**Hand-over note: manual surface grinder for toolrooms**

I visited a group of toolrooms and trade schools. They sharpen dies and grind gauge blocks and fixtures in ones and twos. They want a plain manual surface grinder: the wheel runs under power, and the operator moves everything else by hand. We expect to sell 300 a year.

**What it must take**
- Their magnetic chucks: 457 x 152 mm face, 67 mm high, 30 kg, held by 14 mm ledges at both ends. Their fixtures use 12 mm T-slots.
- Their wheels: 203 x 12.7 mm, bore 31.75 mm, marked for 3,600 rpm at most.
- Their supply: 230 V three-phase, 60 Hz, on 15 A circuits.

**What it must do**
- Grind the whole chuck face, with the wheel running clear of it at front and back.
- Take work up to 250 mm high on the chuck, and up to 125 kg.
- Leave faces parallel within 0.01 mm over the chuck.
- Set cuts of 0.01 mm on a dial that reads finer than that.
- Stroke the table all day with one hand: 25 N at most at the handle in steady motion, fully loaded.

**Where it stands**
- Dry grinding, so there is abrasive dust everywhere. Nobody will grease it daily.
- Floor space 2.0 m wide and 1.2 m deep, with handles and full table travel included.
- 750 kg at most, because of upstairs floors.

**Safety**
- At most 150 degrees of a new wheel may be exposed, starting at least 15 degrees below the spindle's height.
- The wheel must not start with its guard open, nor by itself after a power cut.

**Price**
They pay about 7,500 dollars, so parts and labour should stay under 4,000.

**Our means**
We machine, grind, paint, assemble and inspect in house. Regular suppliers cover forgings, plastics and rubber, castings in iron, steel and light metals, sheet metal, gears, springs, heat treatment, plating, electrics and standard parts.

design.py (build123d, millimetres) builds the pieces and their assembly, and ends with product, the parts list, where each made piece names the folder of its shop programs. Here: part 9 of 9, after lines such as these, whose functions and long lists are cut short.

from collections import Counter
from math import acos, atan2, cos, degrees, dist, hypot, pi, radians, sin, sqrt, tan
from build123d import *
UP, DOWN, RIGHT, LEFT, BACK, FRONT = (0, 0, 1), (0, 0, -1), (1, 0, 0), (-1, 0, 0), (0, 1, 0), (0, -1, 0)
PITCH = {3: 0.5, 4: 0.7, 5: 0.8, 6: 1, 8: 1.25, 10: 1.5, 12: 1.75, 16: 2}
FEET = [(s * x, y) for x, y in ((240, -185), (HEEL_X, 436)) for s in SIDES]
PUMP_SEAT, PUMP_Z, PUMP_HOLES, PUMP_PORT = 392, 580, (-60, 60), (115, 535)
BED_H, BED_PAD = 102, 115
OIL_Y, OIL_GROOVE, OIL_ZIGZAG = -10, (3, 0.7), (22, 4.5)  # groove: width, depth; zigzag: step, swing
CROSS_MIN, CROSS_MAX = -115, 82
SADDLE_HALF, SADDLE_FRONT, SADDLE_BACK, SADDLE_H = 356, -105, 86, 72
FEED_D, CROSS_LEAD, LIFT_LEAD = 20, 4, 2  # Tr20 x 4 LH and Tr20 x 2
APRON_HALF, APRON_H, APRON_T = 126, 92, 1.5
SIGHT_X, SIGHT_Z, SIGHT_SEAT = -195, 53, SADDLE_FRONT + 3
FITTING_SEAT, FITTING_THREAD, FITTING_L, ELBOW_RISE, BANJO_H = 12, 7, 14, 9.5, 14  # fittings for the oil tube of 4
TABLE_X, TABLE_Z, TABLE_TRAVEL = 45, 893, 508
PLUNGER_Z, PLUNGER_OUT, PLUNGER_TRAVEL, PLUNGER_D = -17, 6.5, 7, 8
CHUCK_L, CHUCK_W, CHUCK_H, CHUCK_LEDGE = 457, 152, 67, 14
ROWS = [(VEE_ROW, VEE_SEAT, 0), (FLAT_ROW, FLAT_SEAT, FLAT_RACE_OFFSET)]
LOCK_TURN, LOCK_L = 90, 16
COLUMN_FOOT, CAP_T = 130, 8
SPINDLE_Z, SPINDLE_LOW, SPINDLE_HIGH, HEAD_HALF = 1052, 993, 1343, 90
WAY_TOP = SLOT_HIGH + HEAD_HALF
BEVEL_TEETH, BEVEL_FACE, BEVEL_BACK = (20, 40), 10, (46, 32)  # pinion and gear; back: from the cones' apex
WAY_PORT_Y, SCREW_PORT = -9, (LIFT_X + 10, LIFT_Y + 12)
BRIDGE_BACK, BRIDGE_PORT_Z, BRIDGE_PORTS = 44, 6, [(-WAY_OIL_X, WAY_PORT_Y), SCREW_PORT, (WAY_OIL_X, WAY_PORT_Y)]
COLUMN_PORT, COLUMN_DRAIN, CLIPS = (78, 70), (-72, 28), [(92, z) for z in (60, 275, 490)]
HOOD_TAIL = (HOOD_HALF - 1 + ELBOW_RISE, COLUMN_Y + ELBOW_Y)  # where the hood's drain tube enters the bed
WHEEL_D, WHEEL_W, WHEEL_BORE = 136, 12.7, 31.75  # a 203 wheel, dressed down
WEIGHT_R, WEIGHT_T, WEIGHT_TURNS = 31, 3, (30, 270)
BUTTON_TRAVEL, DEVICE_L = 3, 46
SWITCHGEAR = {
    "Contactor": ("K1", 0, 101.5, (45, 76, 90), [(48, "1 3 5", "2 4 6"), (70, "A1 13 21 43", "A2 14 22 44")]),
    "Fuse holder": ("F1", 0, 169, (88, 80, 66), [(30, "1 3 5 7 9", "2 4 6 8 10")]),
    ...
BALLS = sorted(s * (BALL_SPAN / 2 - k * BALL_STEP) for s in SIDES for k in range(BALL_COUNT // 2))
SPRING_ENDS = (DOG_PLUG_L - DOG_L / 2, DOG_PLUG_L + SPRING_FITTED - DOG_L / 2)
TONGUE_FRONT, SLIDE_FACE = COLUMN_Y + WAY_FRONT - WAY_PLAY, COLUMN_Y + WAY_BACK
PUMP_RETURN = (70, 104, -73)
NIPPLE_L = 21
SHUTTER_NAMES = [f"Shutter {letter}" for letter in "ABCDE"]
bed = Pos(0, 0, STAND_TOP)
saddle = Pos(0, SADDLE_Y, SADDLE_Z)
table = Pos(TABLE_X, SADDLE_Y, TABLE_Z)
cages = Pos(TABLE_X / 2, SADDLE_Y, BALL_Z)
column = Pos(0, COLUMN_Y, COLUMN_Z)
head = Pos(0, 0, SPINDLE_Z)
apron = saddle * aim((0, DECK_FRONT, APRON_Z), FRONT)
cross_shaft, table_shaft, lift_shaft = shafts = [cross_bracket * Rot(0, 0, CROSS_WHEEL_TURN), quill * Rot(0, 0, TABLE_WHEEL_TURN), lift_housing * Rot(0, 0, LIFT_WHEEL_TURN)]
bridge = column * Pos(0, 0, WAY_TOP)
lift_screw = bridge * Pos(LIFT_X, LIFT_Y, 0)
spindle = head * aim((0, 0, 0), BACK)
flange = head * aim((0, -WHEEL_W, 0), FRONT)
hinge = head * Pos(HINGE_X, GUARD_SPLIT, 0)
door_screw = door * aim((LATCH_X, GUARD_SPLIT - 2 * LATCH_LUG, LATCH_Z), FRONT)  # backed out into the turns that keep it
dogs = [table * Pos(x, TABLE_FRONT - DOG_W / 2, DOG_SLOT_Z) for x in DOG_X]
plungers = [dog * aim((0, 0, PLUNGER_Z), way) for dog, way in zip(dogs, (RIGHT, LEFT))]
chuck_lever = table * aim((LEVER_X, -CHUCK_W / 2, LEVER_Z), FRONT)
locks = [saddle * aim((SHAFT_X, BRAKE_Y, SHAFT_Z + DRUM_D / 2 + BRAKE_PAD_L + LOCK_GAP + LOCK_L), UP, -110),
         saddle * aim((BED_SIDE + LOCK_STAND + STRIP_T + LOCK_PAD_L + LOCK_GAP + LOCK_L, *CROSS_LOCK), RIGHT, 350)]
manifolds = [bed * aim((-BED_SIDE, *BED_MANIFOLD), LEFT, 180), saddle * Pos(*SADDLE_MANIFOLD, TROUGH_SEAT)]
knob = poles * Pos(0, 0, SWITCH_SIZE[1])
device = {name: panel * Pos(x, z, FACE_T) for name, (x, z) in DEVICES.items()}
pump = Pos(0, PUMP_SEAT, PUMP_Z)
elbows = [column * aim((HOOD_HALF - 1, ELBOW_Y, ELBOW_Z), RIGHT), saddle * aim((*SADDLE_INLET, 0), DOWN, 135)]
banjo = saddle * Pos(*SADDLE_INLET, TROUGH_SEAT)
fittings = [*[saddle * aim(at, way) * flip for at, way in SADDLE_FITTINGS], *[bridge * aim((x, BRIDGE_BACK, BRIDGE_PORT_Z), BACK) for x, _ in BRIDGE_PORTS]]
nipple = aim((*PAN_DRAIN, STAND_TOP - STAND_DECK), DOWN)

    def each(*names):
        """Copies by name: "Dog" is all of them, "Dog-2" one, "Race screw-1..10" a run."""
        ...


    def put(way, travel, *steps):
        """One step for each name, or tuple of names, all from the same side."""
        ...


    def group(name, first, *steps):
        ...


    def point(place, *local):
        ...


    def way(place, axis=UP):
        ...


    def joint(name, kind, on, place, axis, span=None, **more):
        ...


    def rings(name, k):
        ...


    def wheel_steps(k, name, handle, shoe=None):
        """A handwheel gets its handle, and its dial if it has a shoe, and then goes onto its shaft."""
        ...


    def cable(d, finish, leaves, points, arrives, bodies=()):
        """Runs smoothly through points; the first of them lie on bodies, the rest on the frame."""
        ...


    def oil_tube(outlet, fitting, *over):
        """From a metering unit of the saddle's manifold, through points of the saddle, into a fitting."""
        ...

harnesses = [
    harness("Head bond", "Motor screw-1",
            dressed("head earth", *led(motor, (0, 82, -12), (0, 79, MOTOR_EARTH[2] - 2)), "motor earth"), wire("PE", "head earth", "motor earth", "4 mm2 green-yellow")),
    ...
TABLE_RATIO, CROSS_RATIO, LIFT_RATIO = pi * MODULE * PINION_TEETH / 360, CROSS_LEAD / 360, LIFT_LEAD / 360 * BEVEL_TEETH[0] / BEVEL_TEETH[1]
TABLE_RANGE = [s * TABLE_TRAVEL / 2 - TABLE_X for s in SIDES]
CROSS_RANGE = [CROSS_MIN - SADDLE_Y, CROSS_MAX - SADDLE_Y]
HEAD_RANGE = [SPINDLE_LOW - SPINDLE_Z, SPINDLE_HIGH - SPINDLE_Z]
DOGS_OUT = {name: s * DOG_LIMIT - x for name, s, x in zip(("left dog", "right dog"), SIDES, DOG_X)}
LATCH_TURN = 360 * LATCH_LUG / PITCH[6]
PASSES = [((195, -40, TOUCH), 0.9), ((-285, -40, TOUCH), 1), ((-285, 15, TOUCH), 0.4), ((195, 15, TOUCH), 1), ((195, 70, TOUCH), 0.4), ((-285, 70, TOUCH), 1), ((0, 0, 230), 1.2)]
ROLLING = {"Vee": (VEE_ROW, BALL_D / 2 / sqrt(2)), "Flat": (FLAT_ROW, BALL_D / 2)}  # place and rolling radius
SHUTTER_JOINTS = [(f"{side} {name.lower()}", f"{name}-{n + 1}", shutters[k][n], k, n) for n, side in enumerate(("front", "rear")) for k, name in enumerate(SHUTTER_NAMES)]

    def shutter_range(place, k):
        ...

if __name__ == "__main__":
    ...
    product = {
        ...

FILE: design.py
        "joins": [
            *[[f"Levelling pad-{k}", f"Levelling screw-{k}", "rests"] for k in range(1, len(FEET) + 1)],
            *[[wall, end, "weld"] for wall in each("Splash front", "Splash back") for end in each("Left splash end", "Right splash end")],  # TIG corner seams
            ["Box shell-1", "Box back-1", "weld"],  # TIG corner seams; they also fill the bend reliefs, which are drawn open
            ["Needle bearing-1", "Saddle-1", "press"],
            *[[plug, wall, "glue"] for plug, wall in zip(each("Gallery plug", "Trough plug", "Quill plug", "Drain plug", "Hose nipple"), each("Saddle", "Saddle", "Quill", "Table", "Stand"))],  # anaerobic thread sealant
            *[[plug, "Bed-1", "glue"] for plug in each("Bed plug")],  # the same
            *[[plug, dog, "glue"] for plug, dog in zip(each("Dog plug"), each("Dog"))],  # thread locker
            *[[strip, "Saddle-1", "glue"] for strip in each("Way liner")],  # epoxy; the liners' backs come etched
            *[[strip, keep, "glue"] for strip, keep in zip(each("Keep liner"), each("Keep"))],
            *[[pin, "Bed-1", "press"] for pin in each("Column dowel", "Tube bush")],
            *[[bush, wall, "press"] for bush, wall in zip(each("Cable bush"), each("Stand", "Stand", "Column"))],
            ["Screw bush-1", "Bridge-1", "press"],
            ["Stop pin-1", "Stop block-1", "press"],
            *[[pin, "Saddle-1", "press"] for pin in each("Tag rivet")],
            *[[pin, "Wheel guard-1", "press"] for pin in each("Hinge pin")],
            *[[pin, "Table-1", "press"] for pin in each("Limit pin")],
            *[[plug, "Column-1", "press"] for plug in each("Bar plug", "Oil hole plug", "Bridge dowel")],
            *[[nut, sheet, "press"] for sheet, *nuts in (("Lamp bracket-1", "Lamp nut"), ("Box shell-1", "Face nut", "Lid nut"), ("Mounting plate-1", "Plate nut")) for nut in each(*nuts)],
            *[[f"{name}-1", f"Rail-{rail + 1}", "snap"] for name, (_, rail, *_) in SWITCHGEAR.items()],
            *[[f"{name} cover-1", f"{name}-1", "snap"] for name in ("Duct", "Riser duct")],
        ],
        "joints": [
            joint("cross wheel", "hinge", "frame", cross_shaft, BACK, [v / CROSS_RATIO for v in CROSS_RANGE]),
            joint("saddle", "slide", "frame", saddle, BACK, CROSS_RANGE),  # its weight and a sprung keep on each side seat it in the vees
            joint("table wheel", "hinge", "saddle", table_shaft, BACK, [v / TABLE_RATIO for v in TABLE_RANGE], after=DOGS_OUT),
            joint("table", "slide", "saddle", cages, RIGHT, TABLE_RANGE, after=DOGS_OUT, lifts_off=True),  # it rests on its balls, and is lifted off once the centre stop is unscrewed
            *[joint(f"{row.lower()} cage", "slide", "saddle", cages * Pos(0, y, 0), RIGHT, [v / 2 for v in TABLE_RANGE]) for row, (y, _) in ROLLING.items()],
            *[joint(f"{row.lower()} ball", "hinge", f"{row.lower()} cage", cages * Pos(BALLS[0], y, 0), BACK) for row, (y, _) in ROLLING.items()],
            *[joint(name, "slide", "table", dog, RIGHT, sorted((0, out)), holds_by=[f"Dog-{k}", "Table-1"]) for k, (dog, (name, out)) in enumerate(zip(dogs, DOGS_OUT.items()), 1)],
            *[joint(f"{name} plunger", "slide", name, at, way(at), (-PLUNGER_TRAVEL, 0)) for name, at in zip(DOGS_OUT, plungers)],
            *[joint(name, "screw", "saddle", at, way(at, DOWN), (0, LOCK_TURN), pitch=PITCH[8]) for name, at in zip(("table brake", "cross lock"), locks)],
            joint("chuck lever", "hinge", "table", chuck_lever, BACK, (0, 180), after={"guard door": -90}, holds_by=["Chuck lever-1", "Chuck-1"]),
            joint("elevating wheel", "hinge", "frame", lift_shaft, LEFT, [v / LIFT_RATIO for v in HEAD_RANGE], after={"cross wheel": CROSS_RANGE[0] / CROSS_RATIO}),
            joint("elevating screw", "hinge", "frame", lift_screw, UP),
            joint("head", "slide", "frame", head * Pos(0, SLIDE_FACE, 0), UP, HEAD_RANGE),  # at its lowest a new wheel grinds the table itself, with the chuck off
            joint("spindle", "hinge", "head", spindle, BACK),
            joint("guard door", "hinge", "head", hinge, UP, (-90, 0), holds_by="hand"),  # open, it swings free on upright pins; shut, the captive screw bolts it to the guard
            joint("door screw", "screw", "guard door", door_screw, way(door_screw, DOWN), (0, LATCH_TURN), pitch=PITCH[6], after={"guard door": -90}),
            *[joint(name, "slide", "frame", at, UP, shutter_range(at, k)) for name, _, at, k, _ in SHUTTER_JOINTS],
            joint("isolator", "hinge", "frame", knob, BACK, (-90, 0), holds_by=["Isolator knob-1", "Isolator switch-1"]),  # upright is on
            joint("key", "hinge", "frame", device["key"], BACK, (0, 90), holds_by=["Key barrel-1", "Key switch-1"]),
            *[joint(name, "slide", "frame", device[name], BACK, (0, BUTTON_TRAVEL)) for name in ("start", "stop")],
        ],
        "couples": [
            {"follows": "saddle", "drive": "cross wheel", "ratio": CROSS_RATIO, "between": ["Cross nut-1", "Cross screw-1"], "left": True},
            {"follows": "table", "drive": "table wheel", "ratio": TABLE_RATIO, "between": ["Rack-1", "Pinion-1"]},
            # The balls roll between two races as a planet does between two wheels, and take their cage along at half the table's pace
            *[{"follows": f"{row.lower()} {part}", "drive": "table", "ratio": ratio, "between": [f"{row} ball-1", f"{row} race-{k}"], "friction": True, "planet": True}
              for row, (_, radius) in ROLLING.items() for part, ratio, k in (("cage", 0.5, 1), ("ball", degrees(0.5 / radius), 2))],
            {"follows": "elevating screw", "drive": "elevating wheel", "ratio": -BEVEL_TEETH[0] / BEVEL_TEETH[1], "between": ["Bevel gear-1", "Bevel pinion-1"]},
            {"follows": "head", "drive": "elevating screw", "ratio": -LIFT_LEAD / 360, "between": ["Elevating nut-1", "Elevating screw-1"]},
        ],
        "followers": [
            {"joint": "apron", "between": ["apron", "Bed-1"], "toward": -1},
            *[{"joint": name, "between": [copy, ("Head-1", "Motor adapter-1")[n]], "pushed": True} for name, copy, _, _, n in SHUTTER_JOINTS],
        ],
        "stops": [
            *[{"joint": "saddle", "at": at, "between": ["Cross nut-1", "Bed-1"]} for at in CROSS_RANGE],
            *[{"joint": "table", "at": at, "between": [plunger, "Stop finger-1"]} for at, plunger in zip(TABLE_RANGE, each("Dog plunger")[::-1])],
            *[{"joint": "head", "at": at, "between": ["Head-1", other]} for at, other in zip(HEAD_RANGE, ("Column-1", "Bridge-1"))],
            *[{"joint": "guard door", "at": at, "between": ["Guard door-1", "Wheel guard-1"]} for at in (-90, 0)],
            *[{"joint": "chuck lever", "at": at, "between": ["Chuck lever-1", "Chuck-1"]} for at in (0, 180)],
            *[{"joint": f"{name} plunger", "at": at, "between": [f"Dog plunger-{k}", f"{other}-{k}"]} for k, name in enumerate(DOGS_OUT, 1) for at, other in ((0, "Dog"), (-PLUNGER_TRAVEL, "Dog plug"))],
            *[{"joint": name, "at": end, "between": [copy, ("Hood-1", "Column back-1")[n]]} for name, copy, at, k, n in SHUTTER_JOINTS for end in shutter_range(at, k)],
            *[{"joint": name, "at": out, "between": [f"Dog T-nut-{k}", f"Limit pin-{k}"]} for k, (name, out) in enumerate(DOGS_OUT.items(), 1)],
            {"joint": "table brake", "at": LOCK_TURN, "between": ["Lock lever-1", "Brake pad-1"]},
            {"joint": "cross lock", "at": LOCK_TURN, "between": ["Lock lever-2", "Lock pad-1"]},
            {"joint": "door screw", "at": LATCH_TURN, "between": ["Door screw-1", "Guard door-1"]},
        ],
        "springs": [{"copy": f"Dog spring-{k}", "from": [name, point(at, 0, 0, SPRING_ENDS[0])], "to": [f"{name} plunger", point(at, 0, 0, SPRING_ENDS[1])]}
                    for k, (name, at) in enumerate(zip(DOGS_OUT, plungers), 1)],
        "limbs": [{"name": "apron", "of": "Apron-1", "box": [[-APRON_HALF - 1, -APRON_H, -1], [APRON_HALF + 1, -9.5, APRON_T + 1]],
                   "at": point(apron, 0, -9.5, APRON_T / 2), "axis": list(LEFT), "range": [0, 90]}],
        "drives": [{"joint": "spindle", "by": ["Motor case-1", "Motor shaft-1"], "rated": 4.15, "peak": 10, "speed": 3450 * 6, "brake": False}],
        "tools": [{"on": "Chuck-1", "at": point(table, 0, 0, CHUCK_H), "payload_kg": 150}, {"on": "Grinding wheel-1", "at": point(head, 0, -WHEEL_W / 2, 0), "payload_kg": 1}],

        # Supply: 230 V three-phase 60 Hz, 6.3 A, fused on site at 15 A at most: plug and cord (4 x 1.5 mm2) to the isolator Q1 on the column, and a like feeder to the fuses F1 in the control box.
        # Spindle motor M1, 5.8 A on 1.5 mm2: fuses of 10 A, contactor K1, overload relay F2, conduit. Behind the column the conduit bows out to the left as the head comes down.
        # Transformer T1, work lamp E1 (0.1 A) and oil pump M2 (0.2 A, switched by K1) lie between two phases, with a 2 A fuse in each, on 0.75 mm2; the two cords end on the terminals X1.
        # Control, 24 V 0.6 A (3 A as the contactor pulls in) on 0.75 mm2, behind the fuse F3: pilot lamp H1 and safety relay K2; key switch S1, start S2 (bridged by
        # the contactor's first auxiliary contact), overload contact, the safety relay's contacts and the coil in series. The relay watches the contactor by its break contact.
        # The secondary's 0 V pole is earthed at X1:11 and goes straight to the coil; all contacts lie in the fused pole, so an earth fault blows the fuse (EN 60204-1, 9.4.3.1).
        # Stop button S3 and door interlock B1: each has one break contact in each of the relay's two channels, 30 mA. Once the relay has dropped, only the start button brings the contactor in again.
        # The interlock's lead rides with the head, along the sleeve to the terminals X2 in the motor's box; a screened cable, insulated for the motor's voltage, goes on in the conduit.
        # Earth: the cord's core, unswitched through the isolator, to X1:3 and the rail; from the rail's other earth terminals to the mounting plate, whose bolts bond the stand,
        # to the box and by a strap to its lid, to lamp and pump, and through the conduit to the motor, which a strap bonds to the head.
        "harnesses": harnesses,
        # Oil, 3 bar: pump, manifold on the bed (column ways and elevating screw), hanging hose, manifold in the saddle (cross vees, cross nut, flat race,
        # and the vee race by way of the sight glass). The races spill into the saddle's trough, where the pinion dips. Its overflow, the cross nut, the vees, the hood and the
        # column's foot drain through the bed into the stand's pan, and by a hose to the pump's filter. Thrust bearing and bevel gears are greased, under the column's cap.
        "cables": [
            cable(4, "black plastic", UP, [point(pump, -64, 40, -64), (-80, 426, 530), (-125, 408, 520), (-170, 396, 570), (-192, 382, 660), (-191, 300, 687), point(manifolds[0], -38, 0, 8)], FRONT),
            cable(7, "black rubber", way(elbows[1], FRONT), [point(elbows[1], 0, -18, ELBOW_RISE), (-305, -125, 735), (-255, -165, 702), (-203, -90, 700), (-196, 20, 672), point(manifolds[0], 38, 0, 8)], BACK, ["saddle"] * 2),
            cable(4, "brass", RIGHT, [point(banjo, 18, 0, 8), point(manifolds[1], -50, 0, 8)], RIGHT, ["saddle"] * 2),
            oil_tube(0, 0, (-231, 16, 25), (-244, 6, 32), (-226, -6, 40), (-201, -16, 46)),
            oil_tube(1, 1, (-201, 9.5, 35)),
            oil_tube(2, 3, (-175, 24, 22), (-60, 24, 22), (-30, 24, 35), (-11, 24, 42)),
            oil_tube(3, 4, (-165, 15, 21), (-60, 6, 21), (100, 2, 22), (128, -7, 36), (147, OIL_Y, 42)),
            oil_tube(4, 2, (-169, 12, 31), (-163, 2, 43)),
            *[cable(4, "black plastic", UP, [point(manifolds[0], 12 * k - 12, 25, 8), (-201, 224 - 12 * k, 745), (-203, 255 - 10 * k, 800), (-175, 290 - 6 * k, 838),
                                             *[point(column, u, COLUMN_PORT[0] + 5 - 5 * k, COLUMN_PORT[1]) for u in (-COLUMN_FOOT, -96)],
                                             *[point(column, -88, 95 - 5 * k, z) for z in (110, 170, WAY_TOP - 120, WAY_TOP - 24)], point(bridge, x - 6, BRIDGE_BACK + 38, BRIDGE_PORT_Z),
                                             point(bridge, x, BRIDGE_BACK + FITTING_L, BRIDGE_PORT_Z)], FRONT) for k, (x, _) in enumerate(BRIDGE_PORTS)],
            cable(4, "brass", DOWN, [point(elbows[0], 0, -18, ELBOW_RISE), point(bed, *HOOD_TAIL, BED_H - 10)], DOWN),
            cable(8, "black plastic", DOWN, [point(nipple, 0, 0, NIPPLE_L), (78, 258, 556), *[(PUMP_PORT[0], y, PUMP_PORT[1] - 4.5) for y in (340, 372, 404)], (108, 474, 514), point(pump, *PUMP_RETURN)], LEFT),
        ],
        "order": [
            {"put": each("Stand")},
            *put(UP, 80, "Levelling nut", "Levelling screw"), *put(DOWN, 20, "Levelling pad", "Hose nipple"),
            *put(UP, 130, "Bed", "Bed bolt", "Bed plug", "Tube bush", "Column dowel"), *put(RIGHT, 30, "Cable bush-1"), *put(BACK, 30, "Cable bush-2"),
            *put(FRONT, 15, "Vee stop", "Vee stop screw"), *put(BACK, 15, "Bed end plate", ("End plate screw-1..2", "End plate screw-4")),
            *put(BACK, 30, "Flex gland-3", "Oil pump", "Pump screw"), *put(LEFT, 30, "Oil manifold-1", "Manifold screw-1..2"),
            *group("cartridge", "Sleeve",
                   put(FRONT, 400, "Spindle"),
                   put(FRONT, 130, rings("Spindle", 2), "Inner spacer-1", "Outer spacer-1", rings("Spindle", 1), "Front cap", "Front cap screw", "Labyrinth nut"),
                   put(BACK, 110, rings("Spindle", 3), "Inner spacer-2", "Outer spacer-2", rings("Spindle", 4), "Spindle locknut"),
                   [{"put": ["Coupling key-1"], "path": [[6, 0, 0], [0, 60, 0]]}],
                   group("spindle hub", "Coupling hub-1", put(LEFT, 10, "Hub screw-1")),
                   put(BACK, 70, "@spindle hub", "Coupling spider", "Motor adapter", "Adapter screw"),
                   [{"group": "motor", "steps": [{"put": each("Motor case", "Motor shaft", "Motor board", "Motor stud", "Motor terminals")}, *put(DOWN, 15, "Conduit gland-2"), *put(FRONT, 15, "Lead gland"),
                                                 *put(LEFT, 10, "Coupling key-2"), *put(FRONT, 40, "Coupling hub-2"), *put(RIGHT, 10, "Hub screw-2")]}],
                   put(BACK, 80, "@motor"), put(FRONT, 30, "Motor screw", "Lock washer-9..10", "Bond screw", "Lead clip", "Clip screw-5")),
            *group("head", "Head", put(DOWN, 40, "Elevating nut", "Lift nut screw")),
            *put(UP, 60, "Column", "Column bolt", "Bridge dowel"), *put(LEFT, 30, "Cable bush-3"),
            *put(UP, 600, "@head", "Gib", "Gib set screw", "Gib screw"), *put(FRONT, 150, "Keeper", "Keeper screw"),
            *put(LEFT, 30, "Flat gib-1"), *put(FRONT, 15, "Flat gib screw-1..3"), *put(RIGHT, 30, "Flat gib-2"), *put(FRONT, 15, "Flat gib screw-4..6"),
            *put(BACK, 20, "Column back", "Back screw"),
            *put(BACK, 20, *[f"{name}-2" for name in SHUTTER_NAMES], "Slot plate-2", "Slot plate screw-9..16"),
            *put(BACK, 430, "@cartridge"), *put(UP, 30, "Sleeve screw"),
            *put(UP, 660, "Elevating screw"), *put(UP, 80, "Collar washer"),
            *group("bridge", "Bridge", put(DOWN, 30, "Screw bush"), put(BACK, 10, "Tube fitting-6..8")),
            *put(UP, 110, "@bridge", "Bridge screw", ("Thrust bearing lower", "Thrust bearing upper"), "Gear shim"), *put(RIGHT, 10, "Gear key"), *put(UP, 70, "Bevel gear", "Gear washer-2", "Gear nut-2"),
            *group("hood", "Hood", put(FRONT, 15, "Nameplate", "Name rivet"), put(RIGHT, 15, "Oil elbow-1")),
            *put(FRONT, 280, "@hood", "Hood screw", *[f"{name}-1" for name in SHUTTER_NAMES], "Slot plate-1", "Slot plate screw-1..8"),
            *group("elevating drive", "Elevating housing", put(LEFT, 200, rings("Feed", 5), "Elevating shaft"), put(RIGHT, 200, "Elevating spacer", rings("Feed", 6)),
                   put(LEFT, 30, "Pinion shim"), put(way(lift_shaft, RIGHT), 10, "Pinion key-2"), put(LEFT, 30, "Bevel pinion"), put(way(lift_shaft, LEFT), 10, "Hub screw-3")),
            *put(RIGHT, 180, "@elevating drive", "Housing screw"), *wheel_steps(3, "Elevating", "Short handle", "Dial shoe-2"), *put(FRONT, 15, "Elevating pointer", "Pointer screw-3..4"),
            *put(UP, 25, "Column cap", "Cap screw"), *put(LEFT, 20, "Bar plug-1"), *put(RIGHT, 20, "Bar plug-2", "Oil hole plug"),
            *group("table drive", "Quill", put(BACK, 240, rings("Feed", 3), "Table shaft"), put(FRONT, 240, "Table spacer", rings("Feed", 4)), put(RIGHT, 10, "Quill plug")),
            *group("centre stop", "Stop block", put(UP, 30, "Stop finger"), put(RIGHT, 65, "Stop pin")),
            *group("saddle", "Saddle",
                   put(DOWN, 40, "Way liner", "Cross nut", "Oil elbow-2", "Trough plug"),
                   *[put(side, 20, *[f"{name}-{run}" for name in ("Way wiper", "Wiper spacer", "Wiper retainer", "Wiper screw")]) for side, run in ((FRONT, "1..2"), (BACK, "3..4"))],
                   put(UP, 70, "Tube fitting-3..5", "Cross nut screw", "Banjo", "Banjo bolt", "Saddle manifold", "Manifold screw-3..4"), put(BACK, 10, "Tube fitting-1"), put(FRONT, 10, "Tube fitting-2"),
                   put(BACK, 20, "Gallery plug", "Dust plate", "Dust plate screw"),
                   put(FRONT, 220, "Needle bearing", "@table drive"), put(DOWN, 20, "Quill screw"), put(way(table_shaft, RIGHT), 6, "Pinion key-1"),
                   put(BACK, 30.8, "Pinion"), put(BACK, 16, "Gear washer-1", "Gear nut-1"),
                   put(UP, 45, "Brake pad-1", "Lock lever-1", "Vee race-1", "Flat race-1", "Race screw-1..10"), put(FRONT, 20, "Sight glass", "Saddle tag", "Tag rivet"),
                   put(LEFT, 20, "Cage stop-1..2", "Vee wiper-1", "Flat wiper-1", "Wiper spacer-5..8", "Wiper plate-1..2", "Cage stop screw-1..4"),
                   put(RIGHT, 20, "Cage stop-3..4", "Vee wiper-2", "Flat wiper-2", "Wiper spacer-9..12", "Wiper plate-3..4", "Cage stop screw-5..8")),
            {"put": ["@saddle"], "path": [[0, -75, 0], [0, 0, 80], [0, -400, 0]]},
            *group("left keep", "Keep-1", put(UP, 20, "Keep liner-1")), *group("right keep", "Keep-2", put(UP, 20, "Keep liner-2")),
            *put(LEFT, 20, "@left keep"), *put(RIGHT, 20, "@right keep"), *put(DOWN, 48, "Keep spring", "Keep screw"),
            *group("lock", "Lock block", put(RIGHT, 30, "Lock pad", "Lock lever-2")),
            *put(DOWN, 48, "@lock"), *put(DOWN, 65, "Lock block screw"), *put(RIGHT, 15, "Strip spacer"), *put(DOWN, 25, "Lock strip"), *put(RIGHT, 30, "Strip screw"),
            *group("cross drive", "Cross bracket", put(BACK, 160, rings("Feed", 1), "Cross screw"), put(FRONT, 160, "Cross spacer", rings("Feed", 2))),
            *put(FRONT, 370, "@cross drive"), *put(FRONT, 30, "Bracket screw"), *put(FRONT, 130, "Apron", "Apron strip", "Apron screw"),
            *wheel_steps(1, "Cross", "Handle-1", "Dial shoe-1"), *put(UP, 12, "Cross pointer", "Pointer screw-1..2"), *wheel_steps(2, "Table", "Handle-2"),
            *put(UP, 30, "Vee cage", "Flat cage", "Vee ball", "Flat ball"),
            *group("table", "Table",
                   put(DOWN, 30, "Vee race-2", "Flat race-2", "Race screw-11..20", "Rack", "Rack screw"), put(BACK, 15, "Drain plug"),
                   put(LEFT, 400, "Dog T-nut-1"), put(RIGHT, 500, "Dog T-nut-2"), put(FRONT, 40, "Limit pin"),
                   put(LEFT, 30, "Left wing", "Wing screw-1..2"), put(RIGHT, 30, "Right wing", "Wing screw-3..4")),
            *put(UP, 60, "@table"), {"put": ["@centre stop"], "path": [[0, -8, 0], [0, 0, 110]]}, *put(UP, 45, "Stop screw"),
            *group("left dog", "Dog-1", put(LEFT, 55, "Dog plunger-1", "Dog spring-1", "Dog plug-1")),
            *group("right dog", "Dog-2", put(RIGHT, 55, "Dog plunger-2", "Dog spring-2", "Dog plug-2")),
            *put(FRONT, 60, "@left dog", "@right dog", "Dog washer", "Dog bolt"),
            *put(LEFT, 100, "Chuck T-nut-1"), *put(RIGHT, 100, "Chuck T-nut-2"),
            *group("splash guard", "Left splash end", put(FRONT, 20, "Splash front"), put(BACK, 20, "Right splash end", "Splash back")),
            *put(UP, 30, "@splash guard", "Splash screw"), *put(UP, 42, ("Chuck", "Pole grid", "Chuck lever")),
            *put(LEFT, 30, "Chuck clamp-1"), *put(RIGHT, 30, "Chuck clamp-2"), *put(UP, 90, "Chuck stud", "Chuck washer", "Chuck nut"),
            *group("interlock", "Interlock holder-1", put(BACK, 30, "Door interlock"), put(FRONT, 15, "Interlock nut-1"), put(BACK, 60, "Interlock nut-2")),
            *group("magnet", "Interlock holder-2", put(RIGHT, 20, "Door magnet"), put(LEFT, 15, "Interlock nut-3"), put(RIGHT, 15, "Interlock nut-4")),
            *group("guard", "Wheel guard", put(FRONT, 30, "Guard door"), put(DOWN, 35, "Hinge pin-1"), put(UP, 35, "Hinge pin-2"), put(RIGHT, 15, "Door screw"),
                   put(BACK, 20, "@interlock", "Holder screw-1..2"), put(RIGHT, 20, "@magnet", "Holder screw-3..4")),
            *put(FRONT, 120, "@guard", "Guard bolt"), *put(UP, 25, "Guard screw"),
            *group("flange", "Wheel flange",
                   [{**put(FRONT, 10, f"Weight nut-{k}")[0], "turn": {"at": point(flange), "axis": list(FRONT), "angle": 180 - turn}} for k, turn in enumerate(WEIGHT_TURNS, 1)],
                   put(FRONT, 15, "Balance weight", "Weight screw")),
            *group("wheel", "Collet", put(FRONT, 40, "Grinding wheel", "@flange", "Tab washer", "Collet nut")),
            *put(FRONT, 60, "@wheel", "Spindle nut"),
            *group("lamp bracket", "Lamp bracket", put(DOWN, 10, "Lamp nut")),
            *put(RIGHT, 20, "Cord hook", "@lamp bracket", "Isolator bracket", "Shelf screw"), *put(UP, 15, ("Lamp", "Gooseneck")), *put(UP, 75, "Lamp screw"),
            *put(FRONT, 20, ("Isolator", "Isolator switch", "Isolator contact", "Isolator earth bar")), *put(BACK, 15, "Isolator screw"),
            *group("switchgear", "Mounting plate", put(LEFT, 15, "Plate nut", "Earth screw-3"), put(RIGHT, 20, "Lock washer-3", "Earth nut-3", "Rail", "Transformer", "Duct", "Riser duct"),
                   put(RIGHT, 90, "Gear screw", *SWITCHGEAR, "Lock washer-7", "Terminal nut-3")),
            *group("control box", "Box shell", put(BACK, 6, "Face nut"), put(LEFT, 10, "Lid nut"), put(LEFT, 130, "Box back"),
                   put(FRONT, 55, "Note plate", "Note rivet", "Face plate", "Face screw", "Key legend", ("Pilot lamp", "Pilot lens"), ("Key switch", "Key barrel"),
                       ("Start switch", "Start button"), ("Stop switch", "Stop button")),
                   put(BACK, 50, "Device nut", "Gland", "Flex gland-1", "Conduit gland-1", "Earth screw-1..2"), put(FRONT, 15, "Lock washer-1..2", "Earth nut-1..2"), put(DOWN, 15, "Flex gland-2"),
                   [{"put": each(*nuts), "path": [[0, -20, 0], [0, 0, rise], [110, 0, 0]]} for rise, *nuts in ((-30, "Gland nut-1"), (30, "Gland nut-2", "Conduit nut"))],
                   [{"put": ["Gland nut-3"], "path": [[0, 0, 30], [100, 0, 0]]}]),
            *put(RIGHT, 120, "@control box", "Plate spacer", "@switchgear", "Box bolt"),
            # The cables are threaded through their glands and then get their ferrules and rings; each clip is sprung over its cable and screwed down; the covers go on last
            *put(BACK, 20, "Flex clip-1..2", "End plate screw-3", "Cable clip-1..4", "Clip screw-1..3", "Pair screw-1", "Conduit clip-1", "Conduit screw-1"),
            *put(RIGHT, 20, "Flex clip-3..5", "Cable clip-5..6", "Clip screw-4", "Pair screw-2..3", "Conduit clip-2..3", "Conduit screw-2..3"),
            *put(DOWN, 40, "Lock washer-11..14", "Terminal nut-5..8", "Motor lid"), *put(BACK, 15, "Mains plug"),
            *put(FRONT, 20, ("Isolator cover", "Isolator knob"), "Stand cover", "Cover screw"),
            *put(FRONT, 10, "Lock washer-5..6", "Terminal nut-1..2"), *put(RIGHT, 40, "Duct cover", "Riser duct cover"),
            *group("lid", "Box lid", put(RIGHT, 15, "Earth screw-4"), put(LEFT, 15, "Lock washer-4", "Earth nut-4", "Lock washer-8", "Terminal nut-4")),
            *put(RIGHT, 120, "Lid gasket", "Lid spacer", "@lid", "Lid screw"),
        ],
        "show": [
            {"move": {"guard door": -90, "key": 90, **DOGS_OUT}, "seconds": 0.8},
            {"move": {"door screw": LATCH_TURN, "chuck lever": 180, "start": BUTTON_TRAVEL}, "seconds": 0.5},
            *[{"move": {"start": 0, "spindle": 1080 * k, **{wheel: mm / ratio for wheel, mm, ratio in zip(("table wheel", "cross wheel", "elevating wheel"), to, (TABLE_RATIO, CROSS_RATIO, LIFT_RATIO))}},
               "seconds": seconds} for k, (to, seconds) in enumerate(PASSES, 1)],
        ],
        "carries": [{"on": ["Chuck-1"], "newtons": 1500}],
        "spec": {
            "grams": 680000,
            "size": [1290, None, 1591],
            "volts": 230,
            "watts": 1500,
            "mates": [["Table-1", "T-slot 12"], ["Collet-1", "wheel arbor 31.75"], ["Motor adapter-1", "IEC 90 B14 input"], ["Face plate-1", "22 hole"]],
            "work": [
                {"drive": "table wheel", "by": "hand", "out": "table", "travel": TABLE_TRAVEL, "newtons": 40},
                {"drive": "cross wheel", "by": "hand", "out": "saddle", "travel": CROSS_MAX - CROSS_MIN, "newtons": 500},
                {"drive": "elevating wheel", "by": "hand", "out": "head", "travel": SPINDLE_HIGH - SPINDLE_LOW, "newtons": 120},
            ],
            # Oil from the saddle's galleries up to both ball races, and through the bridge to the elevating screw
            "flows": [{"of": "oil", "in": start, "out": end, "bore": 2} for start, end in (
                *[(point(fitting, 0, 0, 2), point(saddle, SIGHT_X, row + offset, SADDLE_H - seat + 4)) for fitting, (row, seat, offset) in zip(fittings, ROWS)],
                (point(fittings[-2], 0, 0, 2), point(bridge, *SCREW_PORT, 1)))],
            "loads": [{"on": "Grinding wheel-1", "newtons": 120, "way": list(UP)}, {"joint": "spindle", "newton_metres": 4.15}],
        },
    }
